Children with muscle-wasting disease lose standing and walking early. Clinics want a child's gait exoskeleton: a worn trunk frame with two powered legs that stands the child up and walks. Each leg powers hip, knee and ankle fore and aft, and hip and ankle sideways; the hip also turns freely.

The buyer is an orthopaedic integrator who fits the machine to each child, makes the limb cuffs, and resets its sizes as the child grows, with hand tools and no spare parts. The fore-and-aft joints must yield to the child's own effort and measure it. A separate wheeled balance frame holds the trunk upright, takes its sideways roll, and carries child and machine when a stop button cuts the drives. Use is indoors and dry.

This is a premium product. The maker is a small precision workshop with no budget for moulds or dies, and one fitter assembles each machine.

| Need | Target |
|---|---|
| Volume | 10 a year |
| Child | up to 40 kg |
| Machine mass | 14 kg |
| Hip to ankle | 520 mm or less at shortest, growing by at least 150 mm |
| Trunk width | grows by at least 100 mm |
| Width overall, widest setting, legs straight | at most 700 mm |
| Peak torque | hip and knee flexion 60 Nm, hip sideways 65 Nm |
| Continuous, each fore-and-aft joint | 14 Nm at 150°/s |
| Hip | 95° forward, 10° back, 20° out, 10° rotation each way |
| Knee | straight to 95° |
| Ankle | 15° up, 25° down, 10° each way sideways |
| Give of fore-and-aft joints at 60 Nm | at least 3° |
| Battery | 24 V, 2.5 h |
| Balance frame | four M6 a side, vertical row, 14 mm pitch, 87 to 129 mm above the hip axis; mounting face 180 mm behind it; rows 396 mm apart at narrowest, moving out with the width |

# The design

**What a 40 kg child asks of one leg**

The child weighs 400 N and the machine, at its target, about 140 N, so one foot carries 540 N. At push-off that acts on the ball of the foot, 80 mm ahead of the ankle: 540 × 0.08 = 43 Nm. The leg has to run outside the child's own, and I place the boot's middle 92 mm inboard of the leg tube. Standing on one foot therefore loads the ankle sideways with 540 × 0.092 = 50 Nm. At the hip, 140 mm from the middle, the trunk's roll would be 76 Nm. That exceeds the 65 Nm asked for, and the balance frame takes it.

**One motor, two kinds of drive**

I want one motor type for all ten joints: a flat 70 W brushless motor, 43 mm across, 128 mNm.

For the fore-and-aft joints a strain-wave gear of 160:1 gives 0.128 × 160 × 0.8 = 16 Nm at about 180°/s. That is 50 W. A ball screw on a lever is the alternative. Over the hip's 105° its lever arm shrinks to cos 52.5°, or 0.61, at the ends, so 14 Nm there means 23 Nm in the middle. With 50 W that leaves about 125°/s, short of the 150°/s asked for. It loses.

Sideways the choice reverses. The gear drum's 16 Nm is far below the 50 Nm of stance. A screw of 3 mm lead behind a 4:1 stage moves 0.75 mm a motor turn and gives 2π × 0.128 / 0.00075 × 0.8 = 860 N. Its lever never falls below 46.7 mm, so it holds 40 Nm continuously and 65 Nm at peak. It stands behind the thigh and ahead of the shank, where it adds little width.

**A drum short enough for a doorway**

Each drum is 72 mm across and 61 mm from its inboard face to the cap. The hip drum's outer end lies 140 + 39 + 61 = 240 mm from the middle. A multi-stage planetary gear of the same ratio would be longer and would add backlash.

The thin gear must not carry the child. A 30 × 55 × 10 crossed-roller bearing joins the links instead. At the ankle it sees 540 N × (92 + 31.5) mm = 67 Nm of tilt. A slimmer 40 × 51 × 5 bearing carries only the drum. The wave generator runs in two small bearings of its own, and the motor's flatted shaft slides in its hub, so the motor gives torque and takes no thrust.

**Joints that give, and measure what they give**

Reading torque from motor current would bury the child's effort in gear friction, and a strain-gauged link would measure it but hardly yield. So the drum floats. Its lever, 50 mm long, presses a slider between two die springs of 168 N/mm. With 3.6 mm of travel they hold 2 × 168 × 3.6 × 0.05 = 60 Nm at 4.1°. They are preloaded by 3.8 mm, so neither comes loose. A magnetic head reads the travel. Beyond it the slider meets solid horns.

Hip, knee and ankle flexion end on metal stops between the links, whatever motor and springs do.

**Legs and trunk that grow without spare parts**

Exchangeable bars would mean a stock of parts and a rewired leg at every change. I use telescoping tubes: 240 mm from hip to knee and 230 mm from knee to ankle, each growing by 90 mm. A dog screw in a groove guides the tube and ends its travel, with 33 mm still inside the outer tube. A collar with two M5 screws clamps it.

The inner tube is 16 × 12 mm. At 60 Nm its plain section has 60,000 / 272 = 221 MPa, and the sideways 50 Nm of stance gives 184 MPa. At push-off the 43 Nm joins it: √(50² + 43²) = 66 Nm, or 242 MPa at every step, before groove and holes add theirs. I count on 150 to 200 MPa for long life in 7075 aluminium, so these tubes are tempered 42CrMo4. The outer tube and its fork are one piece of 7075, and the tube keeps to its end the 24 mm that the sideways drive's bracket clamps on.

The trunk has two 8 mm side plates on two titanium cross tubes. Each side slides out by 57 mm. The docking plates are fixed to the side plates and move with them.

**Getting the ground's push past the boot**

The 8 mm heel plate runs on inside the sole to the ball of the foot, thinning to 6 and 4 mm, so push-off enters metal directly. A 22 × 10 mm upright beside the boot has twelve holes at 7 mm pitch that set the ankle's height. With the child standing flat on one foot it has, beside a hole, 540 × 45 / ((22 − 4.5) × 10² / 6) = 83 MPa. Push-off, 103 mm ahead of it, adds 540 × 103 / 800 = 70 MPa at its edge. That makes about 150 MPa, where the long-life band of 7075 begins, so the upright has to become thicker or of steel; the model doesn't have that yet.

**Ten a year, so no moulds**

Most structural pieces are milled or turned from 7075. In the drum, a bearing's seat and the lip that centres the gear are cut in one set-up, so both open to the same side. The side plates are laser-cut, then drilled in a jig; their dowel holes are reamed through their own hip yoke and docking plate, and the three stay a set. Pins and gears are hardened steel. Boxes, lids and caps are sintered PA12 with mostly 1.6 mm walls, which allows deep screw posts and windows without tooling. Most pieces serve both legs; seven are handed.

Motors, strain-wave gears, ball screws, bearings, springs, sensors, batteries, harness and boots are bought.

**Power, stop and wiring**

Each side carries a 25.2 V, 3 Ah pack. Each leg has its own 20 A fuse and two relays in series, which the stop button opens. There are no brakes, so the legs then yield into the balance frame. Drive boards sit in boxes at hip, thigh and shank, close to their motors. Cable loops pay out with the 90 mm of each tube and the 57 mm of each side. All joint sensors are absolute, so nothing is homed with a child inside.

**Order of assembly and service**

Drums, spring packs and linear drives are built on the bench. The lever is pinned to its rod there, with the far ear on an anvil, so no bearing feels the press. Link bearings and springs go into their frames, then shaft, gear and motor. Each linear drive slides in from outboard with its lever, and comes out the same way. Each leg, with its boxes, hangs on an upright pin in the yoke on its side plate; battery and hip board follow. Then each side slides onto the cross tubes, and the harness is last.

**Check against the brief**

The release waits for a stronger upright, the buyer's answer on weight, the sum for the docking screws and the costing.

- Volume: met; no piece needs a mould or die.
- Child of 40 kg: to be tested. The hip yoke is estimated at 178 MPa at every step. In 7075 that would lie inside the long-life band and so leave no margin, so the yoke is made of the inner tubes' tempered steel, which adds about 0.3 kg a pair. At the longest setting the slit of a 20 mm outer tube might see 190 MPa, or 250 if its clamp is greasy. The tube therefore keeps its 24 mm down to its end, with larger clamps to match: that makes its section 2.3 times as strong, and 250 MPa becomes about 110. These are estimates, so once the upright is stronger, the first machine's legs are loaded at their longest setting, step after step, before a child wears them.
- Mass 14 kg: missed, at an estimated 16.4 kg. The six link bearings alone weigh 0.7 kg. Even without them the target is out of reach, so I ask the buyer whether 16.4 kg will do. The extra weight raises the foot load by about 4%.
- Leg length: met, 470 to 650 mm.
- Trunk width: met, 114 mm of growth.
- Overall width: met, 594 mm over the hip drums and about 620 mm with cable loops.
- Peak torque: to be tested. In flexion 13 A give 0.128 × 13 / 3.2 × 160 = 83 Nm before losses, so 60 Nm needs 72% from the gear; with less, the drums need a stronger motor. At the hip sideways 1,400 N × 48.8 mm = 68 Nm at the worst angle, but that counts on 77% from screw and spur stage; below the 74% that 65 Nm needs, the 5.4 A limit has to rise.
- Continuous torque and speed: to be tested. The 16 Nm at about 180°/s counts on 80% efficiency from the gear. 14 Nm needs 68%, and a strain-wave gear may fall below that at the 4,000 motor turns a minute of 150°/s. If it does, the drums need a stronger motor.
- Ranges: met. Hip 110° forward, 15° back, 25° out and 12° rotation each way; knee 0 to 110°; ankle 20° up, 30° down and 15° each way. With several joints on their stops at once, the hip yoke clears the fork by an estimated 0.4 mm, to be checked on the first machine; if they touch, the yoke's bevel must be cut deeper.
- Give: met through the range, 4.1°; a joint that rests on its metal stop, such as a straight knee, gives only away from it.
- Battery: 24 V met; 2.5 h to be tested. The packs hold 151 Wh, which allows a mean of 60 W; if walking takes more, the packs must grow.
- Balance frame: pattern met, with 6.6 mm holes 87 to 129 mm above the hip axis at 14 mm pitch, rows 396 mm apart and the face 180 mm behind. The pull on the docking plates' M4 screws when they catch child and machine still has to be worked out.
- Cost: not costed; bought parts and workshop hours have to be priced before release.

One more point stays open. The 50 Nm of stance is above the 40 Nm sideways rating of hip and ankle for nearly half of each stride, so motor temperature needs a long walking test. With the extra 4% of foot load it heats the motors like a steady 52 × √0.5 = 37 Nm. A 3:1 spur stage would hold only 30 Nm continuously; the 4:1 stage holds 40 Nm and costs a quarter of the sideways speed. If the motors run too hot, the stage needs a higher ratio, which costs more speed.

design.py (build123d, millimetres) builds the pieces and their assembly, and ends with product, the parts list, where each made piece names the folder of its shop programs. Its other words: bodies: what moves as one, the first standing still; joins: how the copies of a body hold; joints: a tree, each at 0 in the pose drawn; stops: copies that meet at the end of a range; loops: pins that close a linkage; couples: gears, screws, belts and cables; springs: their two ends; cables: drawn only; order: each copy with the way it comes from, and how far; show: about six seconds of the product at work; carries: the load of its use; yearly: how many are made in a year; spec: the ratings, loads, sizes and flows of such a product; drives: what moves each axis; tools: tool points with their payload; balances: it walks, flies, swims or balances; tolerances: datums, sizes and fits that matter, by piece. Part 1 of 5:

FILE: design.py
"""Children's gait exoskeleton: a trunk frame and two legs, each with five powered joints and a free hip rotation.

The robot faces -y and its left leg is on +x. Leg pieces are drawn for the left leg, about their own joint:
x outboard from the leg tube, y backward, z up. Drum pieces have z outboard along the joint axis and y along the lever.
"""

import functools
import math

from build123d import *


# ---- Skeleton
HIP_HEIGHT = 568.5
LEG_X = 140  # middle of the trunk to a leg tube
THIGH, SHANK = 240, 230  # shortest setting
LEG_GROWTH, WIDTH_GROWTH = 90, 57
POSE = {
    "left": {"rotation": -7, "hip": -6, "abduction": 0, "knee": 8, "inversion": 0, "ankle": -17},
    "right": {"rotation": 7, "hip": -7, "abduction": 14, "knee": 8, "inversion": 0, "ankle": -3},
}
RANGE = {"rotation": (-12, 12), "hip": (-15, 110), "abduction": (-10, 25), "knee": (0, 110), "inversion": (-15, 15), "ankle": (-20, 30)}

# ---- Loads that the pieces are sized for: the drives' peak torques, and the child on one leg at every step. The balance frame carries the trunk's roll.
# The sideways drives place the legs and hold the boot under the child: 37 Nm in stance, 49 with the robot's own weight, for under half of each stride.
# At push-off child and robot stand with 540 N on the ball of one foot, 80 mm ahead of the ankle. Heel plate, upright and foot bracket then have under 150 MPa of tension.
USER_NEWTONS, PEAK_TORQUE, SIDE_TORQUE = 400, 60, 65

# ---- Fits and threads. Machine screws and the ball nut's nose go in with medium threadlocker.
PLAY = 0.04  # running and sliding fits; it comes off the shaft
PILOT_PLAY, BUSH_PLAY = 0.01, 0.03  # pilots that centre a gear; pins in lined bushes
PRESS, SMALL_PRESS, PIN_PRESS, TURNED_PRESS = 0.03, 0.02, 0.04, 0.07  # ground in reamed, from 8 mm and under it; pins that carry a moment; turned in bored
NIP = 0.02  # a bearing's ring is measured, and its seat or spacer finished so that the screws squeeze it by this much
TONGUE, TONGUE_HEIGHT, TONGUE_PLAY = 7, 2.5, 0.06  # takes the torque off the screws of a flange
DOWEL, DOWEL_TIGHT = (5, 12), 4.98  # and the undersize reamer for the side that it is pressed into
SMALL_DOWEL, SMALL_DOWEL_TIGHT = (3, 8), 2.98
LEAD_IN = 0.4
PITCH = {2.5: 0.45, 3: 0.5, 4: 0.7, 5: 0.8, 6: 1.0}
CORE = {2.5: 2.05, 3: 2.5, 4: 3.3, 5: 4.2, 6: 5.0}
CLEAR = {2.5: 2.9, 3: 3.4, 4: 4.5, 5: 5.5, 6: 6.6}
DRILL_POINT = 140
PILOT = 2.3  # for 2.9 mm screws that cut their own thread in the printed pieces
SLIT, TUBE_SLIT = 1.5, 2.5
END_FLOAT = 0.2

# ---- Flat motor, 70 W: 4 mm shaft, 16 mm pilot, three M3 on a 22 mm circle
MOTOR_D, MOTOR_LENGTH, MOTOR_FLANGE = 43, 26.7, 5
MOTOR_SHAFT, MOTOR_SHAFT_LENGTH, MOTOR_FLAT = 4, 15, 1.5
MOTOR_PILOT, MOTOR_PILOT_HEIGHT, MOTOR_CIRCLE = 16, 1.5, 22
BOARD = 1.6
TAB_WIDTH, TAB_REACH = 25, 43
MOTOR_PLUG, CODE_PLUG = (30, 25), (39.5, 18)  # middle and top of the two plugs on the tab

# ---- Drum, from its inboard face outward; the gear is a CSD-20-160-2A
DRUM_D, RING_CIRCLE, GEAR_RATIO = 70, 62, 160
HUB_FACE, SEAL_WIDTH, BEARING_AT, BEARING_WIDTH = -0.5, 4, 5, 5
FLEX_AT, RING_AT, PLATE_AT, MOTOR_AT, CAP_END = 11, 19, 25, 30, 60.8
HUB_D, SEAL_D = 45, 52
DRUM_NOSE, HUB_PLUG = (54.4, 3), 2  # the seal's seat reaches into the presser flange, and the hub washer into the bearing
BEARING, BEARING_SHOULDERS, DRUM_BORE = (40, 51), (43, 47.5), 56  # crossed rollers RAU4005; they carry only the drum and its lever
RING_BORE, RING_SCREWS = 51, (12, 15)  # the circular spline's bore; count and first angle of its holes
DRUM_POCKET, DRUM_POCKETS = (4.5, 14), [30 * k + step for k in range(12) for step in (-5, 5)]  # lightening holes between the screws
RING_LIP_D, RING_LIP = 72.4, 1.5  # a lip on each side centres the circular spline by its outside
FLEX_BORE, FLEX_BOSS_D, FLEX_BOSS, HUB_CIRCLE, HUB_SCREWS = 16, 32, 2, 24, 9  # the flexspline's boss and its plain holes for M4
WAVE_Z, WAVE_BORE, WAVE_CIRCLE, WAVE_SCREWS = (19.5, 24.7), 20, 26, (4, 45)  # the wave generator's plug and its threads M3
WAVE_BEARING, WAVE_BEARINGS_AT, WAVE_FLOAT = (6, 13, 3.5), (9.3, 23.8), 0.05  # two ball bearings 618/6, C0 350 N, take the gear's thrust of 60 N, one each way
WAVE_NECK, WAVE_SHOULDER, WAVE_BOSS, WAVE_FLANGE, MOTOR_SCREW_AT = 7.5, 11, 15.4, 2, 27.8
CAP_D, CAP_WALL, CAP_ROOF, CAP_CIRCLE, CAP_LUG = 66, 1.6, 2.5, 57, 3.5  # the roof clears the rotor by 1.6
CAP_VENT, CAP_VENT_AT = (14, 5), 14

# ---- Bearing between two links: crossed rollers CRBH3010A with one-piece rings, C 7.6 kN, C0 8.37 kN. Child and robot on one leg tilt the ankle's with 66 Nm, a static safety of 2.2
LINK, LINK_WIDTH, LINK_SHOULDERS = (30, 55), 10, (37, 47)
PRESSER_D, PRESSER_THICK, PRESSER_LIP, PRESSER_CIRCLE, PRESSER_SCREWS = 70, 5, 2, 62.6, 8
PRESSER_TURN = 180 / PRESSER_SCREWS  # in a spring frame, so that no thread lies where the ring joins the plate

# ---- Springs: two heavy-load die springs ISO 10243 20 x 32, 168 N/mm, each preloaded by 3.8 mm. They give 14.7 Nm a degree, and measure torque to 60 Nm at
# 4.1 degrees, where the horns take over. Push-off shortens one by 20%, the long-life limit of its class, and the peak by 23% of the 30% allowed.
# The controller sets the joint's stiffness from their travel.
LEVER_R, SPRING_AT = 50, 11
SPRING_D, SPRING_FITTED, SPRING_FREE, SPRING_TRAVEL, SPRING_RATE = 20, 28.2, 32, 3.6, 168
SLIDER_WIDTH, SLIDER_HEIGHT, SLIDER_PIN, SLIDER_PIN_LENGTH = 12, 24, 6, 15
# The slider runs on inside both springs, so that its bushes lie 47 mm apart: they take 0.7 x their friction, about 4%, off the measured force
SLIDER_LENGTH, SLIDER_SLEEVE, SLIDER_BORE, SLIDER_BUSH = 51, 10, 8, 4
SHOE_D, SHOE_SLOT = 14, (6.1, 8)  # hardened slot in the lever
SPRING_END = SLIDER_WIDTH / 2 + SPRING_FITTED
HORN_GAP = SLIDER_WIDTH / 2 + SPRING_TRAVEL
ROCK = math.degrees(math.atan(SPRING_TRAVEL / LEVER_R))
GUIDE_D, GUIDE_SEAT, GUIDE_SCREW, END_PLATE, END_SCREW, END_HOLES = 6, 1.5, 16, 4, 16.5, (7.5, -9)
WALL_FACE, FRAME_BACK, FRAME_SEAT, FRAME_BOSS, FRAME_R, BOSS_R = -1, -10.5, -12.5, -14, 35, 30
TONGUE_AT, FRAME_RELIEF = 45, (19, 51, 5)  # half width, start and depth of the relief behind the slider
RIB_ARC, RIB_RAMP, RIB_TOP = (19, 8, 20), (-8, 12), 2.5  # the frame's ribs beside the presser flange: middle and radius of the outside, ends of the slope, top
FRAME_SCREWS = [(x, TONGUE_AT + y) for x in (-25, 25) for y in (-10, 10)]
HEAD_R, HEAD_SCREW, HEAD_THICK, HEAD_SEAT = 67.4, 7.5, 5, 3.5  # read head of the spring's scale
ARC_D, ARC_WIDTH, ARC_HEAD_AT, ARC_HEAD_SCREW = 41, 2.5, (19.7, 4), 6  # the hip's scale, and its head under the yaw arm
HIP_TILT = 12  # the hip's springs lean forward
ARC_SPAN = [90 + angle for angle in (RANGE["hip"][0] - 4, RANGE["hip"][1] + 10)]  # what passes under that head
DRUM_X, KNEE_X = 39, 14  # leg tube to the drum's inboard face

# ---- Leg tubes, forks and crosses, measured from the fork's pin toward the knee
OUTER_D, INNER_D, INNER_BORE = 20, 16, 12
TUBE_START, TUBE_END, COLLAR_HEIGHT, COLLAR_SCREWS = 16.5, 140, 20, (-5, 5)  # two M5 hold 40 Nm of twist
CLAMP_R, CLAMP_LUG, CLAMP_SCREW, CLAMP_HALF = 14, 22.5, 18, {4: 6, 5: 8}  # half the lug's width, by the screw's size
KEY_AT, KEY_WIDTH, KEY_DEPTH, KEY_HOLE = TUBE_END - COLLAR_HEIGHT / 2, 2.5, 1.2, 4.2  # groove that guides and stops the inner tube
FORK_HALF, FORK_GAP, FORK_OUT, FORK_CROTCH, FORK_END, FORK_BAR = 9, 12, 20, 14, 40, 45
BAR_SEAT, BAR_SEAT_D = 64, 24  # the fork's neck runs on under the drive bar, whose rod bends it on top of the joint's torque, and to the tube's slit end
TUBE_SWELL = (BAR_SEAT_D - OUTER_D) / 2  # the fork tube's clamps are larger by this than those on 20 mm
BAR_STOP, BAR_STOP_TAPER, BAR_FILLET = (29, 3), 7, 1  # a shoulder with two flats sets the bar's height and turn: diameter and height, its back, its root
NECK_BLEND, FLAT_BLEND = 4, 7  # the fork runs out into its neck, and the flats into the seat
PIN_D, BUSH_D, BUSH_LENGTH, BUSH_FLANGE = 10, 12, 9, (18, 1)  # the bushes bear 20 MPa at the rated torques, 55 at the peaks
PIN_SHANK, PIN_SEAT = PIN_D - BUSH_PLAY, PIN_D - BUSH_PLAY - PIN_PRESS  # the pin is ground to run in its bushes, and pressed into a hole reamed undersize
PIN_GRIP, PIN_END, PIN_PULLER, PIN_CLIP = 2 * (FORK_OUT + END_FLOAT), 3, 6, (8, 16, 1)  # groove, outside and thickness of a DIN 6799 washer
CROSS_HALF, CROSS_HEIGHT, CROSS_HUB, CROSS_WEB, CROSS_BOSS = 10.9, 16.5, 33, (14.5, 19.5, 21.8, 24.6), -19.3
TAIL_REACH, TAIL_R = 34.8, 4  # the ankle's stop
LEVER_MIDDLE, ARM_POCKET, CROSS_POCKET = 6, 12, (8, 12)  # lightening holes in the cross, under the lever and under the drum
LEVER_SCREWS = [(LEVER_MIDDLE + x, z) for x in (-10, 10) for z in (-8, 8)]
LEVER_THICK, LEVER_HALF = 8, 13
LEVER_BLEND = 20  # the hollow of the lever's arm, which the rod pulls open
LEVER_TONGUE, TONGUE_LEAD = 32, 1  # length of the lever's tongue, and the chamfer on the end that enters the groove
KNEE_SOCKET, KNEE_SCREWS = (39.5, 63.5), (46.5, 55)  # above the knee
HEAD_SOCKET, HEAD_SCREW_AT, HEAD_COLLAR, HEAD_END = 36.5, 42.5, 47, 75  # below the knee
KNEE_SEAT, KNEE_STOP = 4, (37.2, 42)  # the bearing's seat; where the horns meet the thigh
KNEE_RING = (KNEE_SEAT - LINK_WIDTH + NIP, 5.5)
KNEE_WASHER, WASHER_CIRCLE, WASHER_SCREWS = 4, 23, 6
TUBE_HOLE = 4.1
SOCKET_HALF = 12.5
KNEE_CLAMP_SCREWS = [(x, y) for x in (-15, 15) for y in (52.5, 69)]
HORN_POCKET = (18.5, 68.5, 8, 20)  # place, diameter and depth of a lightening hole in each of the knee's horns
SENSOR_REACH, SENSOR_FOOT, SENSOR_SPREAD, KNEE_SENSOR_TURN = {"knee": 39.5, "ankle": 26}, {"knee": 3, "ankle": 0}, 4, 50
SENSOR_PAD, SENSOR_BOARD_AT, SENSOR_TOP, SENSOR_WALL, SENSOR_LEAD, MAGNET_SEAT = 2.5, 5.2, 11, 1.5, (0, -6.5), (6.05, 1.7)  # the chip lies 1.5 to 1.8 over the magnet

# ---- Linear drive, about its trunnions, the rod toward -z: 4:1 spur stage and a 10 x 3 ball screw
DRIVE_Y, TRUNNION_X, ROD_PIN = 54, 44, (56, 24)
TRUNNION_AT = {"hip": 78, "ankle": 88}
# From the trunnions to the rod's eye. The nut meets the barrel's floor, and the rod's head its bush, half a degree outside the joint's range.
SHORTEST, STROKE, BARREL_END = {"hip": 77.5, "ankle": 97.5}, {"hip": 34.5, "ankle": 28.5}, {"hip": -66, "ankle": -84}
SCREW_D, SCREW_LEAD = 10, 3
BARREL_D, BARREL_BORE, BARREL_HEAD, BARREL_FLAT, BARREL_TOP = 24, 20, 32, 15, 22
STROKE_SENSOR, SENSOR_FLAT, ROD_MAGNET_AT = (-56, -14), -11.4, (-6.3, -18)  # it reads a magnet in the rod through the barrel's wall
THRUST_BEARING = (6, 17, 9)  # double-row angular contact 30/6-2RS
NUT_TOP, NUT_END, NUT_NOSE, NOSE_D = 9.5, -5.5, -11.5, 15
ROD_D, ROD_BUSH, GUIDE_SCREW_AT, EYE_WIDTH, EYE_BUSH, EYE_BORE, EYE_PIN, EYE_FORK, EYE_ROOM = 14, 9.5, -16.3, 7, 8, 8, 6, 19, 0.4
EYE_SHANK, EYE_SEAT = EYE_PIN - BUSH_PLAY, EYE_PIN - BUSH_PLAY - SMALL_PRESS
MODULE, PINION_TEETH, WHEEL_TEETH, BACKLASH = 0.5, 16, 64, 0.04
GEAR_CENTRES = MODULE * (PINION_TEETH + WHEEL_TEETH) / 2
WHEEL_AT, WHEEL_TOP, PINION_SCREW_AT = 25.5, 30.5, 32.8
WHEEL_HOLE, WHEEL_CIRCLE = 6, (18.6, 6, 30)  # lightening holes
CASE_FLOOR, CASE_TOP, DRIVE_MOTOR_AT, CASE_CIRCLE, CASE_TURN = 24.5, 34.5, 38.5, 23, 30
CASE_SCREWS = [(-20.5, 0), (24, 16), (24, -16)]
PLATE_POCKET = (21, -5, 2.5)  # diameter, place and depth of the lightening pocket over the wheel
CASE_LIP, CASE_DOWELS = 1.5, [(17.5, 17), (17.5, -17)]  # they set the gears' centres
CASE_SLOT, CASE_SLOT_DEPTH = (3.02, 3.3), 5  # the second dowel only sets the plate's turn
BAR_HEIGHT, BAR_X, CHEEK, CHEEK_SCREW, SLEEVE_D = 20, (-3, 5), 6.5, 5.5, 9
BAR_R, BAR_SCREW, BAR_NOSE = 16, 20.5, (25, 4)  # its clamp ring and screws; reach and corner radius of their lug, which passes the hip's spring frame
BAR_ROOT, BAR_THREAD = -9, 6  # the bar's back from the clamp to beyond the first cheek; its screws' depth in the cheeks
BAR_AT, BAR_LUG, BAR_RIDGE = BAR_SEAT + BAR_HEIGHT / 2, 3, (4, 1.5)  # lugs on the fork's flats, and a ridge in the cheeks' feet
TRUNNION_LENGTH, TRUNNION_BORE, PINION_HUB = 7, 5.1, 9
CHEEK_IN = BARREL_FLAT + (TRUNNION_LENGTH - CHEEK) / 2

# ---- Hip rotation
YAW_PIN, YAW_BUSH, YAW_WASHER, YAW_ARM, YOKE_Z, YOKE_LIP = 16, 18, (22, 2), (27, 43), (44, 68), -16
YAW_TOP, YAW_BORE = YOKE_Z[1] + 1.1, 10
YOKE_SCREWS, YOKE_DOWELS, YOKE_FLANGE = [(22, 52), (39, 52), (31, 69)], [(20, 63), (42, 63)], 10
YOKE_BLEND, LIP_BEVEL = 3.5, (11, 16)  # the blend from boss to flange, and a bevel on the lip that clears the raised thigh's fork
FLANGE_X = (20.5, DRUM_X + FRAME_BACK)
THIGH_ROOM = BAR_SEAT_D / 2 + 0.5  # the thigh, drawn right up and spread, lies beside the yaw arm and the spring frame
THIGH_RELIEF = (4.5, 9)  # depth and corner radius of the frame's relief for it

# ---- Foot, about the ankle
BRIDGE_Z, UPRIGHT_X, UPRIGHT_Y, UPRIGHT_WIDTH, UPRIGHT_PITCH = (-46, -34), (-52, -42), 23, 22, 7
UPRIGHT_LIP, CHANNEL_WIDTH, POST = 4, 32, 7  # the channels that the upright lies in take the ankle's torque; the posts behind them
CHANNEL_Y = (UPRIGHT_Y - CHANNEL_WIDTH / 2, UPRIGHT_Y + CHANNEL_WIDTH / 2)
FLANGE_ROOT, FLANGE_TAPER, ROOT_BLEND = FLANGE_X[1] - 14, 18, 5.2  # the bracket's flange thickens toward the bridge
PAD_SCREWS, HEEL_SCREWS, SOLE_Z, HEEL_TREAD, HEEL_PLATE = (-40, -12), (-68, -54), -74, 2, 8
HEEL_Z = (SOLE_Z + HEEL_TREAD, SOLE_Z + HEEL_TREAD + HEEL_PLATE)
HEEL_FRONT, HEEL_POST_TOP, HEEL_GUSSET, HEEL_BLEND = -36, -44, (-4, 24), 3  # where the gusset meets the plate, and its radius there
# The heel plate runs on inside the sole: its tip, half its width at root and tip, and the thickness that it has ahead of each step
FOREFOOT_TIP, FOREFOOT_HALF, FOREFOOT_STEPS = -92, (23, 17), ((-46, 6), (-64, 4))
UPRIGHT_HOLES = [HEEL_SCREWS[0] + k * UPRIGHT_PITCH for k in range(12)]
SENSOR_POST = -18
BOOT_X, BOOT_SCREWS = -92, [(x, y) for x in (-12, 12) for y in (-26, 18)]
BOOT_PLATE_RIM, BOOT_PLATE, BOOT_BOSS, BOSS_SEAT, SOLE_SQUEEZE = 6.5, 2, 8, 1.5, 0.3  # inside the boot, flush with its lasting board
FILM, INSOLE, FILM_LEAD = 0.4, 4, (23.5, 6)
CLIP_AT, CLIP_TURN = (35.9, -27), 3.7  # from the boot's middle, along its welt
SOLE_THICK, HEEL_REBATE, WELT = 13, HEEL_TREAD + HEEL_PLATE, (3.5, 0.8)  # the welt, and the seam under it
FOOTBED = SOLE_THICK - SOLE_SQUEEZE + BOOT_PLATE
# height over the sole, toe, heel, half width at the ball, half width at the heel
BOOT_ROWS = [(0, -134, 39, 34.5, 27), (9, -134, 41, 34.5, 28.5), (17, -130, 41, 33, 29), (24, -118, 40.5, 30.5, 29), (31, -97, 39, 29, 28.5), (41, -79, 37, 27.5, 28),
             (54, -63, 34, 26, 27), (68, -51, 31, 24.5, 26), (80, -45, 29, 23.5, 24.5), (92, -42, 29, 23.5, 24)]
BOOT_STRAPS, STRAP_WIDTH, STRAP_SLOPE = [(-90, 34), (-69, 50), (-51, 68)], 21, 42
BOOT_QUARTER = [(-52, 0), (60, 0), (60, 130), (-103, 130), (-103, 36, 10), (-62, 26, 20)]  # it is stitched over the vamp

# ---- Trunk, from the middle of the hip axis
PLATE_X, PLATE_Y, PLATE_Z = (118, 126), (4, 174), (45, 217)
CROSS_Y, CROSS_Z, CROSS_HALF_LENGTH, CROSS_BORE = 145, (45, 218), 124, 12
STOP_COLLAR, STOP_COLLAR_R, STOP_COLLAR_SCREW = (27, 37), 12, 15
WIDTH_CLAMP, WIDTH_KEY, WIDTH_SIDE, WIDTH_PEAK, WIDTH_SCREWS, WIDTH_LUG = 48, 62, 15, 19.5, (-13, 13), (8, 15.5)
BRACKET_THICK, BRACKET_SCREWS, BRACKET_SLOT = 14, (22, 40), 5.5
DOCK_Z, DOCK_REACH, DOCK_SCREWS, DOCK_DOWELS, DOCK_THICK = (78, 138), 210, (84, 100, 116, 132), (92, 124), 6
DOCK_THREAD, DOCK_HOLES = 10, [(DOCK_REACH - 12, sum(DOCK_Z) / 2 + step) for step in (-21, -7, 7, 21)]
WALL, BOX_R = 1.6, 3  # printed boxes
BATTERY_BOX, BATTERY_AT, BATTERY_SEAM = (118, 135, 43), (63, 147.5), 31  # depth, height, width; middle
BATTERY_SCREWS = [(x, y) for x in (-40, 40) for y in (-48, 48)]
BATTERY_PACK = (74, 70, 35)  # 7 cells 18650 in two rows
DRIVE_BOX, HIP_BOX, BOX_SEAM = (82, 74, 39), (81, 97, 40), 12  # along the windows, across them, width
HIP_BOX_Z, HIP_BOX_SCREWS = 128.5, [(x, y) for x in (-18, 18) for y in (-22, 22)]
DRIVE_BOARD, BOARD_SCREWS = (76, 69), [(x, y) for x in (-34, 34) for y in (-30.5, 30.5)]
WINDOW_Y, WINDOW, SOCKET_X = -8, (24, 21), (24, 45)
BUS_SOCKETS, SHANK_SOCKET, BUS_AT, BUS_PADS = (-10, 10), 20, 27, 26
BUS_POLES, BUS_HOLE, PHASE_X, PHASE_PITCH, PHASE_HOLE = 2.5, 1.9, 26.5, 6.5, 1.5  # power holes in the boards
BUS_HEADER, LID_HEADER = 16, 10  # heights with their plugs
THIGH_BOX_AT, SHANK_BOX_AT = (29, -8, -150), (42, 21, -112)  # middle of the inboard face, from the hip and from the knee
THIGH_SADDLE_Z, SHANK_SADDLE_Z, SADDLE_HEIGHT = -164, -123, 24
SADDLE_CLAMP_SCREWS = (-6.5, 6.5)
SADDLE_SCREWS = [(u, v) for u in (-23, 23) for v in (-7, 7)]
BACK_BOX, BACK_BOX_AT, BACK_SEAM = (198, 130, 45), (143, 132), 33
BACK_LINE = ((72, 55), (10, -12))  # a seam across its face
HANGER_WIDTH, HANGER_THICK, HANGER_STEP = 17, 8, 79
HANGER_SCREWS = [(x, s * z) for x in (-4.5, 4.5) for s in (-1, 1) for z in (48, 58)]
MAIN_BOARD, MAIN_SCREWS = (170, 86), [(x, y) for x in (-80, 80) for y in (-38, 38)]
MAIN_BOARD_AT, MAIN_HEADER_X, MAIN_HEADER_Y = 9.5, 79, (2, -24)  # pack and bus of each leg
LID_HEADERS = [(0, -37), (-13, -37), (13, -37)]  # stop button, switch and jack
BACK_PORTS, BACK_PORT_AT = (23, 1), 12  # pack and bus; their plugs lie in the side plate's window, so that the trunk closes to its narrowest
STOP_AT, SWITCH_AT, JACK_AT = (0, 0), (-60, 0), (60, 0)  # on the back lid
CUFF_HEIGHT, CUFF_NECK, PADDLE_HEIGHT, PADDLE_SLOT = 13, 7, 20, (36, 6.5)
THIGH_CUFF = (-113, [(-11, 41), (-32, 54.5), (-89, 54.5)], 10)  # height; the arm's bend, and the paddle's root and tip; thickness
SHANK_CUFF = (-82, [(19, 55), (19, 70), (19, 122)], 12)
THIGH_CUFF_TURN = -12
CUFF_KEY, CUFF_KEY_AT, CUFF_DOWEL = (4, 12), 10, (9, 26)  # a key holds the thigh's arm on its tube, and a dowel the shank's on the knee block, against 46 Nm

# ---- Harness: height, half width, front, back
VEST_BACK = 124
VEST_ROWS = [(3, 103, -42, VEST_BACK), (45, 108, -50, VEST_BACK), (85, 111, -57, VEST_BACK), (125, 111, -58, VEST_BACK), (165, 108, -52, VEST_BACK), (200, 106, -45, VEST_BACK),
             (235, 107, -36, VEST_BACK), (265, 112, -22, 123), (290, 116, 2, 118), (306, 111, 28, 107), (317, 97, 54, 88)]
VEST_PAD, VEST_FULL, VEST_TRIM, VEST_NECK, BACK_PAD = 8, 3.2, 2.4, 268, 1
CHEST_BELT, WAIST_BELT, BELT_WIDTH, BELT_THICK = 187, 30, 26, 2
STRAP_X, STRAP_WEB, STRAP_THICK, STRAP_FLAP, STRAP_BEND = 17.7, 15, 1.5, 14, 2  # four buckled straps hold the vest to the cross tubes
STRAPS = [(x, z) for z in CROSS_Z for x in (-STRAP_X, STRAP_X)]
# groin loop, from the front of the waist to its back: x, y, z, width, thickness
LOOP = [(72, -30, 3, 25, 4), (72, -41, -24, 25, 3), (73, -48, -52, 26, 3), (72, -44, -78, 36, 6), (70, -22, -96, 46, 8), (68, 11, -103, 48, 8), (66, 45, -98, 48, 8),
        (64, 73, -80, 48, 8), (62, 92, -53, 48, 8), (60, 104, -24, 46, 8), (58, 111, 3, 44, 7)]


# ======================================================================== Sketches and features
SUB = Mode.SUBTRACT
X, Y, Z = Vector(1, 0, 0), Vector(0, 1, 0), Vector(0, 0, 1)


def polar(radius, angle):
    return radius * math.cos(math.radians(angle)), radius * math.sin(math.radians(angle))


def turned(u, v, angle):
    """A point of a sketch, turned about its origin."""
    return tuple(Vector(u, v).rotate(Axis.Z, angle))[:2]


def circle_of(diameter, count, start=0):
    """The points of a bolt circle."""
    return [polar(diameter / 2, start + 360 * k / count) for k in range(count)]


def joined_up(corners):
    """A face from corners, each one point or the three points of an arc, with straight lines between them."""
    edges = []
    for corner, following in zip(corners, corners[1:] + corners[:1]):
        if len(corner) == 3:
            edges.append(Edge.make_three_point_arc(*corner))
        if (following[0] - corner[-1]).length > 1e-6:
            edges.append(Edge.make_line(corner[-1], following[0]))
    return Face(Wire(edges))


def poly(*points):
    """A sketch through points (u, v), or (u, v, radius) where the corner is rounded."""
    corners = []
    for before, point, after in zip(points[-1:] + points[:-1], points, points[1:] + points[:1]):
        here, radius = Vector(*point[:2]), point[2] if len(point) > 2 else 0
        if not radius:
            corners.append([here])
            continue
        back, on = (Vector(*before[:2]) - here).normalized(), (Vector(*after[:2]) - here).normalized()
        half = math.acos(back.dot(on)) / 2
        run, inward = radius / math.tan(half), (back + on).normalized()
        corners.append([here + back * run, here + inward * (radius / math.sin(half) - radius), here + on * run])
    return joined_up(corners)


def both_sides(*points):
    """A sketch that is symmetric about u = 0, from the points of its right half."""
    return poly(*points, *[(-u, *rest) for u, *rest in reversed(points) if u])


def rect(u0, u1, v0, v1, radius=0):
    return poly((u0, v0, radius), (u1, v0, radius), (u1, v1, radius), (u0, v1, radius))


def centred(width, height, radius=0):
    return rect(-width / 2, width / 2, -height / 2, height / 2, radius)


def disc(diameter, u=0, v=0):
    return Face(Wire.make_circle(diameter / 2, Plane((u, v, 0))))


def belt(*circles):
    """The sketch inside a belt laid counterclockwise round circles (u, v, radius); it passes inside those of negative radius."""
    normals = []
    for (u0, v0, r0), (u1, v1, r1) in zip(circles, circles[1:] + circles[:1]):
        normals.append(math.atan2(v1 - v0, u1 - u0) - math.acos((r0 - r1) / math.hypot(u1 - u0, v1 - v0)))
    corners = []
    for (u, v, r), first, last in zip(circles, normals[-1:] + normals[:-1], normals):
        sweep = (last - first) % math.tau if r > 0 else -((first - last) % math.tau)
        corners.append([Vector(u + r * math.cos(first + sweep * t), v + r * math.sin(first + sweep * t)) for t in ((0, 0.5, 1) if r else (0,))])
    return joined_up(corners)


def clamp_ring(radius, lug, half, *tail):
    """A ring with a lug toward -v for its slit and screw; tail: the circles of an arm toward +v, counterclockwise."""
    neck = 3.2
    waist = -math.sqrt((radius + neck + 0.01) ** 2 - (half + neck) ** 2)
    ring = [(0, 0, radius), *tail, (0, 0, radius)] if tail else [(0, 0, radius)]
    return belt(*ring, (-half - neck, waist, -neck), (1 - half, 1 - lug, 1), (half - 1, 1 - lug, 1), (half + neck, waist, -neck))


def plane_at(axis, level):
    """Sketches lie in (y, z), (x, z) or (x, y)."""
    return {"X": Plane.YZ.offset(level), "Y": Plane.XZ.offset(-level), "Z": Plane.XY.offset(level)}[axis]


def pad(axis, start, end, sketch, mode=Mode.ADD):
    """Extrudes a sketch along an axis."""
    extrude(plane_at(axis, start) * sketch, amount=abs(end - start), dir={"X": X, "Y": Y, "Z": Z}[axis] * math.copysign(1, end - start), mode=mode)


def cut(axis, start, end, sketch):
    pad(axis, start, end, sketch, SUB)


def spin(*points, at=(0, 0, 0), way=Z, mode=Mode.ADD):
    """Revolves a section of points (diameter, place on the axis), or (diameter, place, chamfer)."""
    flat, corners = [Vector(p[0] / 2, p[1]) for p in points], []
    for k, point in enumerate(points):
        near = (flat[k - 1], flat[(k + 1) % len(flat)])
        corners += [[flat[k] + (n - flat[k]).normalized() * point[2]] for n in near] if len(point) > 2 else [[flat[k]]]
    plane = Plane(at, z_dir=way)
    revolve(Plane(at, x_dir=plane.x_dir, z_dir=-plane.y_dir) * joined_up(corners), Axis(at, way), mode=mode)


def tube(outer, inner, start, end, edge=0, **where):
    """A ring or a round bar, its outer edges chamfered."""
    chamfer_of = (edge,) if edge else ()
    spin((inner, start), (outer, start, *chamfer_of), (outer, end, *chamfer_of), (inner, end), **where)


def hole(at, way, *steps, lead=0, point=False):
    """A stepped hole from a face: each step is (diameter, depth); lead chamfers its mouth, and point adds the drill's cone."""
    section, depth = [(0, 0), *([(steps[0][0] + 2 * lead, 0)] if lead else [])], lead
    for diameter, end in steps:
        section += [(diameter, depth), (diameter, end)]
        depth = end
    tip = steps[-1][0] / 2 / math.tan(math.radians(DRILL_POINT / 2)) if point else 0
    spin(*section, (0, depth + tip), at=at, way=way, mode=SUB)


def bore(at, way, diameter, depth, lead=0.3):
    """A fitting hole right through, with a lead-in at both ends."""
    spin((0, 0), (diameter + 2 * lead, 0), (diameter, lead), (diameter, depth - lead), (diameter + 2 * lead, depth), (0, depth), at=at, way=way, mode=SUB)


def tapped(at, way, size, engaged):
    """A blind thread for a screw that goes in so far."""
    thread = round(engaged + 2 * PITCH[size], 1)
    hole(at, way, (size, thread), (CORE[size], round(thread + 2 * PITCH[size], 1)), point=True)


def countersunk(at, way, size, depth):
    """A hole for an ISO 10642 screw."""
    hole(at, way, (CLEAR[size], depth), lead=(2.24 * size - CLEAR[size]) / 2)


def clamp_screw(size, z, reach=CLAMP_SCREW):
    """A screw across a clamp ring's slit: clear on the -x side, tapped beyond."""
    half = CLAMP_HALF[size]
    hole((-half, -reach, z), X, (CLEAR[size], half), (size, 2 * half))


def link_seat(face):
    """The seat of a link's bearing and the threads for its presser flange; face: the plane that it goes in by."""
    hole(face.origin, -face.z_dir, (LINK[1], LINK_WIDTH - NIP), (LINK_SHOULDERS[1], LINK_WIDTH + 2), lead=0.3)
    for spot in circle_of(PRESSER_CIRCLE, PRESSER_SCREWS):
        tapped(face.from_local_coords(spot), -face.z_dir, 3, 5)


def gear(teeth, start):
    """An involute spur gear of 20 degrees, with a tooth on the angle start."""
    pitch_r, pressure = MODULE * teeth / 2, math.radians(20)
    base_r, root_r, tip_r = pitch_r * math.cos(pressure), pitch_r - 1.25 * MODULE, pitch_r + MODULE
    involute = lambda r: math.tan(math.acos(base_r / r)) - math.acos(base_r / r)
    half = lambda r: math.degrees((math.pi * MODULE / 2 - BACKLASH) / (2 * pitch_r) + involute(pitch_r) - involute(max(r, base_r)))
    flank = (max(root_r, base_r), pitch_r, tip_r)
    corners = []
    for k in range(teeth):
        spot = lambda r, side: Vector(*polar(r, start + 360 * k / teeth + side * half(r)))
        foot = [[spot(root_r, -1)], [spot(root_r, 1)]] if root_r < base_r else []
        corners += [*foot[:1], [spot(r, -1) for r in flank], [spot(r, 1) for r in reversed(flank)], *foot[1:]]
    return joined_up(corners)


def right_hand(part):
    with BuildPart() as twin:
        mirror(part, Plane.YZ)
    return twin.part


# ======================================================================== Flexion drum
def make_drum_housing():
    seat, step, top, (nose, rebate) = BEARING[1], BEARING_AT + BEARING_WIDTH - 0.2, RING_AT + RING_LIP, DRUM_NOSE
    with BuildPart() as part:
        spin((nose, 0, 0.3), (nose, rebate), (DRUM_D, rebate, 0.5), (DRUM_D, RING_AT - 2.7), (RING_LIP_D, RING_AT - RING_LIP), (RING_LIP_D, top), (DRUM_D, top, 0.3), (DRUM_D, RING_AT),
             (DRUM_BORE, RING_AT, 0.3), (DRUM_BORE, step), (seat, step, 0.3), (seat, BEARING_AT), (BEARING_SHOULDERS[1], BEARING_AT), (BEARING_SHOULDERS[1], SEAL_WIDTH), (SEAL_D, SEAL_WIDTH),
             (SEAL_D, 0, LEAD_IN))
        for x, y in circle_of(RING_CIRCLE, *RING_SCREWS):
            hole((x, y, RING_AT), -Z, (3, 9), (CORE[3], RING_AT))
        for angle in DRUM_POCKETS:
            hole((*polar((DRUM_D + DRUM_BORE) / 4, angle), RING_AT), -Z, DRUM_POCKET, point=True)
    return part.part


def make_drum_sleeve():
    """The circular spline presses it on the bearing's outer ring"""
    start, end, inside = BEARING_AT + BEARING_WIDTH, RING_AT + NIP, DRUM_BORE - 3
    with BuildPart() as part:
        spin((BEARING_SHOULDERS[1], start), (DRUM_BORE - PLAY, start), (DRUM_BORE - PLAY, end), (inside, end), (inside, FLEX_AT), (BEARING_SHOULDERS[1], FLEX_AT))
    return part.part


def make_output_hub():
    """Nine screws from inside the gear clamp flexspline, hub and link into one, without play; the gear's maker gives them 96 Nm."""
    seat, shoulder, pilot = BEARING[0], BEARING_SHOULDERS[0], FLEX_BORE - PILOT_PLAY
    start, back, end, floor = HUB_FACE - 2.5, BEARING_AT + BEARING_WIDTH - HUB_PLUG - NIP, FLEX_AT + FLEX_BOSS - 0.2, WAVE_BEARINGS_AT[0] - WAVE_FLOAT
    with BuildPart() as part:
        spin((WAVE_SHOULDER, start), (pilot, start, LEAD_IN), (pilot, HUB_FACE), (HUB_D, HUB_FACE, LEAD_IN), (HUB_D, 4.4, 0.3), (shoulder, 4.4), (shoulder, BEARING_AT), (seat, BEARING_AT),
             (seat, back, 0.3), (pilot, back), (pilot, end, LEAD_IN), (WAVE_BEARING[1], end, 0.3), (WAVE_BEARING[1], floor), (WAVE_SHOULDER, floor))
        for x, y in circle_of(HUB_CIRCLE, HUB_SCREWS):
            hole((x, y, HUB_FACE), Z, (CLEAR[4], back - HUB_FACE))
    return part.part


def make_hub_washer():
    """Its rim clamps the bearing's inner ring under the flexspline"""
    inside, body, rim, top = FLEX_BORE + 0.4, BEARING[0] - PLAY, BEARING_SHOULDERS[0], FLEX_AT - BEARING_AT - BEARING_WIDTH
    with BuildPart() as part:
        spin((inside, -HUB_PLUG, 0.3), (body, -HUB_PLUG, 0.3), (body, 0), (rim, 0), (rim, top), (inside, top))
        for x, y in circle_of(HUB_CIRCLE, HUB_SCREWS):
            hole((x, y, top), -Z, (CLEAR[4], top + HUB_PLUG))
    return part.part


def shaft_bore():
    """The motor's shaft with its flat, as a sliding fit."""
    return disc(MOTOR_SHAFT + PLAY) - rect(-MOTOR_SHAFT, MOTOR_SHAFT, MOTOR_FLAT + PLAY / 2, MOTOR_SHAFT)


def make_wave_hub():
    """Carries the wave generator between two bearings of its own. The motor's shaft drives it by its flat, and is free to slide"""
    (journal, _, width), (low, high) = WAVE_BEARING, WAVE_BEARINGS_AT
    face, back, flange, pilot = WAVE_Z[0], WAVE_Z[0] - WAVE_FLANGE, WAVE_CIRCLE + 8.5, WAVE_BORE - PILOT_PLAY
    with BuildPart() as part:
        spin((0, low), (journal, low, 0.3), (journal, low + width), (WAVE_NECK, low + width), (WAVE_NECK, back), (flange, back), (flange, face), (pilot, face), (pilot, high - 0.5, LEAD_IN),
             (WAVE_NECK, high - 0.5), (WAVE_NECK, high), (journal, high), (journal, high + width, 0.3), (0, high + width))
        hole((0, 0, high + width), -Z, (2 * MOTOR_FLAT, 1), lead=0.8)
        cut("Z", low, high + width, shaft_bore())
        for x, y in circle_of(WAVE_CIRCLE, *WAVE_SCREWS):
            countersunk((x, y, back), Z, 3, WAVE_FLANGE)
    return part.part


def make_lever_plate():
    """Carries the motor and the wave hub's outer bearing, and leads the drum's reaction into the springs."""
    rim, web, floor = PLATE_AT - RING_LIP, PLATE_AT + 0.8, WAVE_BEARINGS_AT[1] + WAVE_BEARING[2] + WAVE_FLOAT
    with BuildPart() as part:
        pad("Z", PLATE_AT, MOTOR_AT, belt((0, 0, RING_LIP_D / 2), (21, 39.5, -8), (0, LEVER_R, SHOE_D / 2 + 4), (-21, 39.5, -8)))
        tube(RING_LIP_D, 0, rim, PLATE_AT)
        hole((0, 0, rim), Z, (DRUM_D, RING_LIP), (RING_BORE + 2, web - rim), lead=0.3)
        tube(WAVE_BOSS, 0, PLATE_AT, web)
        hole((0, 0, PLATE_AT), Z, (WAVE_BEARING[1], floor - PLATE_AT), (WAVE_SHOULDER, MOTOR_AT - PLATE_AT), lead=0.2)
        hole((0, 0, MOTOR_AT), -Z, (MOTOR_PILOT, MOTOR_PILOT_HEIGHT + 0.1), lead=0.3)
        bore((0, LEVER_R, MOTOR_AT), -Z, SHOE_D, MOTOR_AT - PLATE_AT)
        cut("Z", MOTOR_AT - 2, MOTOR_AT, disc(RING_BORE) - disc(34))
        for x, y in circle_of(RING_CIRCLE, *RING_SCREWS):
            hole((x, y, MOTOR_AT), -Z, (6, 2), (CLEAR[3], MOTOR_AT - PLATE_AT))
        for x, y in circle_of(MOTOR_CIRCLE, 6, 30):
            hole((x, y, web), Z, (6, MOTOR_SCREW_AT - web), (CLEAR[3], MOTOR_AT - web))
        for x, y in circle_of(CAP_CIRCLE, 6, 30):
            hole((x, y, MOTOR_AT), -Z, (3, MOTOR_AT - PLATE_AT))
    return part.part


def make_lever_shoe():
    """The slider's pin works in its slot with up to 1200 N"""
    with BuildPart() as part:
        tube(SHOE_D + PRESS, 0, PLATE_AT, MOTOR_AT, LEAD_IN)
        cut("Z", PLATE_AT, MOTOR_AT, centred(*SHOE_SLOT, SHOE_SLOT[0] / 2))
    return part.part


def make_motor_cap():
    height = CAP_END - MOTOR_AT
    with BuildPart() as part:
        pad("Z", 0, height, disc(CAP_D))
        fillet(part.edges().sort_by(Axis.Z)[-1], 2.5)
        cut("Z", 0, height - CAP_ROOF, disc(CAP_D - 2 * CAP_WALL))
        for angle in (210, 330):
            x, y = polar(CAP_CIRCLE / 2, angle)
            pad("Z", 0, height - CAP_ROOF, Rot(0, 0, angle) * rect(CAP_CIRCLE / 2 - 4.8, CAP_D, -4.5, 4.5, 4.5) & disc(CAP_D - CAP_WALL))
            hole((x, y, height), -Z, (6.2, height - CAP_LUG), (CLEAR[3], height))
        cut("Z", 0, height - CAP_ROOF, rect(-TAB_WIDTH / 2 - 1, TAB_WIDTH / 2 + 1, 20, CAP_D))
        cut("Z", 0, height, rect(-TAB_WIDTH / 2 - 1, TAB_WIDTH / 2 + 1, MOTOR_PLUG[0] - 6, CAP_D))
        cut("Y", -CAP_D, 0, Pos(0, CAP_VENT_AT) * centred(*CAP_VENT, CAP_VENT[1] / 2))
    return part.part


# ======================================================================== Springs
def head_screws():
    """Where the two screws of a spring's read head lie."""
    return [(x, HEAD_R) for x in (-HEAD_SCREW, HEAD_SCREW)]

def make_spring_frame():
    """Hip and ankle: holds the link's bearing, and two horns that carry the end plates and stop the slider. Two ribs take the bearing's tilt to the horns."""
    horn_top, face, (half, start, depth) = LEVER_R - SPRING_D / 2 - 0.7, FRAME_SEAT + LINK_WIDTH - NIP, FRAME_RELIEF
    horn_foot, floor, (aside, up, swell), (toe, crest) = 27, FRAME_BACK + THIGH_RELIEF[0], RIB_ARC, RIB_RAMP
    ribs = belt((0, 0, FRAME_R), RIB_ARC, (SPRING_END, horn_foot, 0), (SPRING_END, horn_top, 0), (-SPRING_END, horn_top, 0), (-SPRING_END, horn_foot, 0), (-aside, up, swell))
    thigh = Rot(0, 0, 270 - RANGE["hip"][1] - HIP_TILT) * rect(FRAME_R, 2 * FRAME_R, -THIGH_ROOM, 2 * THIGH_ROOM, THIGH_RELIEF[1])
    with BuildPart() as part:
        pad("Z", FRAME_BACK, WALL_FACE, belt((0, 0, FRAME_R), (SPRING_END - 5, 58, 5), (9, 69, 4), (-9, 69, 4), (5 - SPRING_END, 58, 5)))
        pad("Z", floor, RIB_TOP, ribs - centred(2 * HORN_GAP, 80))
        spin((0, FRAME_BOSS), (2 * BOSS_R, FRAME_BOSS, 1), (2 * BOSS_R, FRAME_BACK), (0, FRAME_BACK))
        cut("Z", face, RIB_TOP, disc(PRESSER_D + 0.4))
        cut("X", -40, 40, poly((-40, face), (toe, face), (crest, RIB_TOP), (-40, RIB_TOP)))
        cut("Z", FRAME_BACK, FRAME_BACK + TONGUE_HEIGHT, Pos(0, TONGUE_AT) * centred(80, TONGUE))
        cut("Z", FRAME_BACK, FRAME_BACK + depth, rect(-half, half, start, 2 * LEVER_R, 6.2))
        for side, relief in ((1, thigh), (-1, thigh.mirror(Plane.YZ))):
            horn = [(HORN_GAP, horn_top), (SPRING_END, horn_top), (SPRING_END, horn_foot), (26, horn_foot), (HORN_GAP, 37.4)]
            pad("Z", WALL_FACE, 2 * SPRING_AT, poly(*[(side * x, y) for x, y in horn]))
            tapped((side * SPRING_END, LEVER_R - END_SCREW, SPRING_AT), -side * X, 4, 6)
            cut("Z", FRAME_BACK, floor, relief)
        link_seat(Plane.XY.offset(face).rotated((0, 0, PRESSER_TURN)))
        for x, y in FRAME_SCREWS:
            if y < horn_top:
                tapped((x, y, FRAME_BACK), Z, 4, 6)
            else:
                hole((x, y, FRAME_BACK), Z, (4, WALL_FACE - FRAME_BACK))
        for x, y in head_screws():
            hole((x, y, FRAME_BACK), Z, (2.5, WALL_FACE - FRAME_BACK))
    return part.part


def make_presser_flange():
    """Its lip clamps the outer ring of a link's bearing, and its rim lies round the drum's nose"""
    inside, recess = LINK_SHOULDERS[1], DRUM_NOSE[0] + 0.8
    with BuildPart() as part:
        spin((inside, 0), (PRESSER_D, 0), (PRESSER_D, PRESSER_THICK), (recess, PRESSER_THICK), (recess, PRESSER_LIP, 0.5), (inside, PRESSER_LIP))
        for x, y in circle_of(PRESSER_CIRCLE, PRESSER_SCREWS):
            countersunk((x, y, PRESSER_THICK), -Z, 3, PRESSER_THICK)
    return part.part


def make_knee_block():
    """The knee's horns lie beyond the springs, on one half of a clamp round the shank; two ears take its twist."""
    horn_top, back = LEVER_R + SPRING_D / 2 + 0.7, 0.5 - KNEE_X
    with BuildPart() as part:
        pad("Z", back, WALL_FACE, both_sides((20, HEAD_COLLAR - 7, 2), (20, horn_top, 3.2), (SPRING_END, horn_top), (SPRING_END, HEAD_END)))
        for side in (1, -1):
            horn = [(HORN_GAP, horn_top), (SPRING_END, horn_top), (SPRING_END, HEAD_END), (12, HEAD_END), (12, 64.6, 3.2), (HORN_GAP, 62.2)]
            pad("Z", WALL_FACE, 2 * SPRING_AT, poly(*[(side * x, *rest) for x, *rest in horn]))
            tapped((side * SPRING_END, LEVER_R + END_SCREW, SPRING_AT), -side * X, 4, 6)
            hole((side * HORN_POCKET[0], HORN_POCKET[1], 2 * SPRING_AT), -Z, HORN_POCKET[2:], point=True)
            hole((side * CUFF_DOWEL[1], HEAD_END, CUFF_DOWEL[0] - KNEE_X), -Y, (DOWEL_TIGHT, HEAD_END - horn_top))
        cut("Y", HEAD_COLLAR, HEAD_END, disc(OUTER_D, 0, -KNEE_X))
        cut("Y", 0, HEAD_COLLAR, centred(2 * SOCKET_HALF + PLAY, 40))
        cut("Y", 0, HEAD_COLLAR, rect(-25, 25, back, back + 4))
        for x, y in KNEE_CLAMP_SCREWS:
            tapped((x, y, back), Z, 4, 6)
        for x, y in head_screws():
            hole((x, y, WALL_FACE), -Z, (2.5, 5.5), (CORE[2.5], WALL_FACE - back))
    return part.part


def make_knee_clamp():
    face, back = -0.5 - KNEE_X, -13 - KNEE_X
    with BuildPart() as part:
        pad("Y", HEAD_COLLAR, HEAD_END, both_sides((20, face), (20, face - 5), (11, face - 5), (11, back, 4)))
        cut("Y", HEAD_COLLAR, HEAD_END, disc(OUTER_D, 0, -KNEE_X))
        for x, y in KNEE_CLAMP_SCREWS:
            hole((x, y, face), -Z, (CLEAR[4], 5))
    return part.part


def make_end_plate():
    with BuildPart() as part:
        pad("Z", 0, END_PLATE, both_sides((SPRING_AT, -END_SCREW - 6.5, 3), (SPRING_AT, SPRING_D / 2 + 0.5, 6)))
        hole((0, 0, 0), Z, (GUIDE_D, GUIDE_SEAT), (CLEAR[3], END_PLATE), lead=0.3)
        hole((0, -END_SCREW, 0), Z, (CLEAR[4], END_PLATE))
        for side in (1, -1):
            hole((side * END_HOLES[0], END_HOLES[1], 0), Z, (2.5, END_PLATE))
    return part.part


def make_guide_rod():
    """Its screws catch while the springs are still free, and draw the pack shut."""
    half = SPRING_END + GUIDE_SEAT
    with BuildPart() as part:
        tube(GUIDE_D - PLAY, 0, -half, half, 0.3)
        for side in (1, -1):
            tapped((0, 0, side * half), -side * Z, 3, GUIDE_SCREW + GUIDE_SEAT - END_PLATE)
    return part.part


def make_slider():
    with BuildPart() as part:
        pad("X", -SLIDER_WIDTH / 2, SLIDER_WIDTH / 2, both_sides((SLIDER_HEIGHT / 2, WALL_FACE + 0.2), (SLIDER_HEIGHT / 2, 15, 3), (7, PLATE_AT - 0.5, 2)))
        tube(SLIDER_SLEEVE, 0, -SLIDER_LENGTH / 2, SLIDER_LENGTH / 2, at=(0, 0, SPRING_AT), way=X)
        bore((SLIDER_LENGTH / 2, 0, SPRING_AT), -X, SLIDER_BORE, SLIDER_LENGTH)
        hole((0, 0, PLATE_AT - 0.5), -Z, (SLIDER_PIN, PLATE_AT - 0.5 - SPRING_AT), lead=0.3)
    return part.part


def make_slider_pin():
    with BuildPart() as part:
        tube(SLIDER_PIN + SMALL_PRESS, 0, 0, SLIDER_PIN_LENGTH, LEAD_IN)
    return part.part


# ======================================================================== Hip and ankle pivots, tubes, knee
def hub_seat(face, depth):
    """In the end of a shaft along x: the bore for the drum's hub, and the threads for its screws."""
    hole((face, 0, 0), -X, (FLEX_BORE, depth), lead=0.3)
    for y, z in circle_of(HUB_CIRCLE, HUB_SCREWS):
        tapped((face, y, z), -X, 4, 6.5)


def magnet_seat(at, way):
    hole(at, way, MAGNET_SEAT)


def make_cross(ankle=False):
    """The drum's output shaft, crossed by the fork's pin, with an arm for the linear drive's lever. The ankle's has a tail for its stops."""
    face, shoulder, end = DRIVE_Y - LEVER_THICK / 2, DRUM_X + FRAME_SEAT, DRUM_X + HUB_FACE - NIP
    inner, waist, flange, outer = CROSS_WEB
    flare, web = FORK_OUT + 6, CROSS_HEIGHT / 2 + 0.75
    arm = [(flare, -LEVER_HALF, 0), (face, -LEVER_HALF, 0), (face, LEVER_HALF, 0), (flare, LEVER_HALF, 0)]
    with BuildPart() as part:
        pad("Z", -LEVER_HALF, LEVER_HALF, poly((inner, flare), (waist, flare), (waist, face), (-10, face), (-10, 37, 2), (inner, 30, 4)))
        pad("X", inner, waist, poly((-CROSS_HALF, -web), (FORK_OUT + 1, -web, 6.2), (flare, -LEVER_HALF), (flare, LEVER_HALF), (FORK_OUT + 1, web, 6.2), (-CROSS_HALF, web)))
        for start, stop, diameter in ((waist, flange, CROSS_HUB), (flange, outer, ARC_D)):
            hub = 0, 0, diameter / 2
            pad("X", start, stop, belt(hub, *arm, *([hub, (-TAIL_REACH, 0, TAIL_R)] if ankle else [])))
        pad("X", -FORK_HALF, inner, centred(2 * CROSS_HALF, CROSS_HEIGHT, 1))
        spin((0, outer), (LINK_SHOULDERS[0], outer), (LINK_SHOULDERS[0], shoulder), (LINK[0], shoulder), (LINK[0], end, 0.3), (0, end), way=X)
        hub_seat(end, end - outer)
        hole((outer, 0, 0), -X, CROSS_POCKET, point=True)
        if ankle:
            tube(14, 0, CROSS_BOSS, -FORK_HALF, way=X)
            magnet_seat((CROSS_BOSS, 0, 0), X)
        hole((0, -CROSS_HALF, 0), Y, (PIN_SEAT, 2 * CROSS_HALF), lead=0.3)
        cut("Y", face - TONGUE_HEIGHT, face, centred(60, TONGUE))
        hole((LEVER_MIDDLE, face, 0), -Y, (ARM_POCKET, face - flare))
        for x, z in LEVER_SCREWS:
            tapped((x, face, z), -Y, 4, 6)
    return part.part


def make_hip_cross():
    return make_cross()


def make_ankle_cross():
    return make_cross(ankle=True)


def make_rod_lever():
    """Ends in a fork for the rod's eye. Its tongue slides into the cross's groove from outboard."""
    (x, z), ear, half = ROD_PIN, 7.5, EYE_BUSH / 2 + EYE_ROOM
    flank, end = (TONGUE - TONGUE_PLAY) / 2, LEVER_TONGUE / 2
    tongue = Rot(0, 0, 90) * both_sides((flank, -end), (flank, end - TONGUE_LEAD), (flank - TONGUE_LEAD, end))
    with BuildPart() as part:
        pad("Y", -LEVER_THICK / 2, LEVER_THICK / 2, poly((-10, -LEVER_HALF, 2), (23, -LEVER_HALF, 2), (23, -2, 5), (37, z - ear, 4), (44, z - ear), (44, z + ear), (35, z + ear, 4), (17, LEVER_HALF, LEVER_BLEND), (-10, LEVER_HALF, 2)))
        pad("Y", -EYE_FORK / 2, EYE_FORK / 2, poly((40, z - ear), (x + ear, z - ear, ear), (x + ear, z + ear, ear), (40, z + ear)))
        cut("Z", z - ear, z + ear, rect(x - 11, x + 20, -half, half, 3.2))
        pad("Y", -LEVER_THICK / 2, 0.2 - LEVER_THICK / 2 - TONGUE_HEIGHT, Pos(LEVER_MIDDLE, 0) * tongue)
        bore((x, -EYE_FORK / 2, z), Y, EYE_SEAT, EYE_FORK)
        for u, v in LEVER_SCREWS:
            hole((u, -LEVER_THICK / 2, v), Y, (CLEAR[4], LEVER_THICK))
    return part.part


def make_clevis_pin(diameter, grip, clipped=False):
    """Pressed in; its head has a thread to pull it by. The clipped one is hollow."""
    head, (groove, _, width) = round(diameter) + 4, PIN_CLIP
    with BuildPart() as part:
        spin((0, -2.5), (head, -2.5, LEAD_IN), (head, 0), (diameter, 0), (diameter, grip + clipped * PIN_END, LEAD_IN), (0, grip + clipped * PIN_END))
        if clipped:
            tube(head, groove, grip, grip + width + 0.05, mode=SUB)
            hole((0, 0, -2.5), Z, (PIN_PULLER, 6), (CORE[PIN_PULLER], grip + PIN_END + 2.5))
        else:
            tapped((0, 0, -2.5), Z, 3, 3)
    return part.part


def make_eye_pin():
    return make_clevis_pin(EYE_SHANK, EYE_FORK)


def make_pivot_pin():
    return make_clevis_pin(PIN_SHANK, PIN_GRIP, clipped=True)


def fork_outline():
    """The fork tube as it is turned, in (radius, z) from the pivot."""
    seat, stop, neck, head = (BAR_SEAT_D - PLAY) / 2, BAR_STOP[0] / 2, BAR_SEAT_D / 2, FORK_BAR / 2
    back = BAR_STOP[1] - BAR_SEAT
    return poly((0, -TUBE_END), (seat - 0.3, -TUBE_END), (seat, 0.3 - TUBE_END), (seat, -BAR_SEAT, BAR_FILLET), (stop, -BAR_SEAT),
                (stop, back), (neck, back + BAR_STOP_TAPER), (neck, -FORK_END, NECK_BLEND), (head, head - neck - FORK_END), (head, FORK_HALF), (0, FORK_HALF))


def make_fork_tube():
    """Two ears on the pivot and the outer tube. They are one piece, so that no screw crosses the inner tube's way"""
    flat, flat_end, stop = OUTER_D / 2, -BAR_SEAT - FLAT_BLEND / 2, BAR_STOP[0] / 2
    with BuildPart() as part:
        pad("Y", -FORK_OUT, FORK_OUT, both_sides((stop, -TUBE_END), (stop, flat_end + flat - stop), (flat, flat_end, FLAT_BLEND), (flat, -26), (FORK_HALF, -20, 7), (FORK_HALF, FORK_HALF, FORK_HALF)))
        revolve(Plane.XZ * fork_outline(), Axis.Z, mode=Mode.INTERSECT)
        cut("X", -FORK_HALF, FORK_HALF, rect(-FORK_GAP, FORK_GAP, -FORK_CROTCH, 20))
        hole((0, 0, -TUBE_END), Z, (INNER_D, TUBE_END - TUBE_START + 0.5), (INNER_D - 0.2, TUBE_END - TUBE_START + 1.3), lead=0.3)
        for side in (1, -1):
            hole((0, side * FORK_OUT, 0), -side * Y, (BUSH_D, FORK_OUT - FORK_GAP), lead=0.3)
        cut("Y", -OUTER_D, 0, rect(-TUBE_SLIT / 2, TUBE_SLIT / 2, -TUBE_END - 2, COLLAR_HEIGHT + 10 - TUBE_END, TUBE_SLIT / 2))
        hole((0, BAR_SEAT_D / 2, -KEY_AT), -Y, (KEY_HOLE, 5))
        cut("Y", CUFF_KEY_AT, OUTER_D, Pos(0, THIGH_CUFF[0]) * centred(CUFF_KEY[0], sum(CUFF_KEY), CUFF_KEY[0] / 2))
    return part.part


def key_groove(radius, start, end):
    """A groove along z on the +y side, for the dog screw that guides a sliding tube and ends its travel."""
    half = KEY_WIDTH / 2 + 0.03
    cut("Y", radius - KEY_DEPTH, radius + 1, rect(-half, half, start - half + 0.03, end + half - 0.03, half))


def make_inner_tube(end, screws):
    """Tempered steel: 180 MPa sideways at every step, and 220 at the peak torque."""
    with BuildPart() as part:
        tube(INNER_D - PLAY, INNER_BORE, -end, -TUBE_START, LEAD_IN)
        key_groove(INNER_D / 2, -KEY_AT, LEG_GROWTH - KEY_AT)
        for z in screws:
            hole((0, INNER_D / 2, -z), -Y, (TUBE_HOLE, INNER_D))
    return part.part


def make_thigh_tube():
    return make_inner_tube(THIGH - KNEE_SOCKET[0], [THIGH - z for z in KNEE_SCREWS])


def make_shank_tube():
    return make_inner_tube(SHANK - HEAD_SOCKET, [SHANK - HEAD_SCREW_AT])


def make_tube_collar():
    half, radius = COLLAR_HEIGHT / 2, CLAMP_R + TUBE_SWELL
    with BuildPart() as part:
        pad("Z", -half, half, clamp_ring(radius, CLAMP_LUG + TUBE_SWELL, CLAMP_HALF[5]))
        bore((0, 0, half), -Z, BAR_SEAT_D, COLLAR_HEIGHT)
        cut("Z", -half, half, rect(-SLIT / 2, SLIT / 2, -25, 0))
        for z in COLLAR_SCREWS:
            clamp_screw(5, z, CLAMP_SCREW + TUBE_SWELL)
        hole((0, radius, 0), -Y, (4, 6))
    return part.part


def socket_screw(z):
    """Through a socket and its tube, from behind."""
    hole((0, SOCKET_HALF, z), -Y, (TUBE_HOLE, SOCKET_HALF), (4, 2 * SOCKET_HALF))


def sensor_screws(joint, turn=180):
    """The two screws of a sensor's housing about the joint's axis, its foot being turned so far from straight up."""
    return [turned(u, SENSOR_REACH[joint], turn) for u in (-SENSOR_SPREAD, SENSOR_SPREAD)]
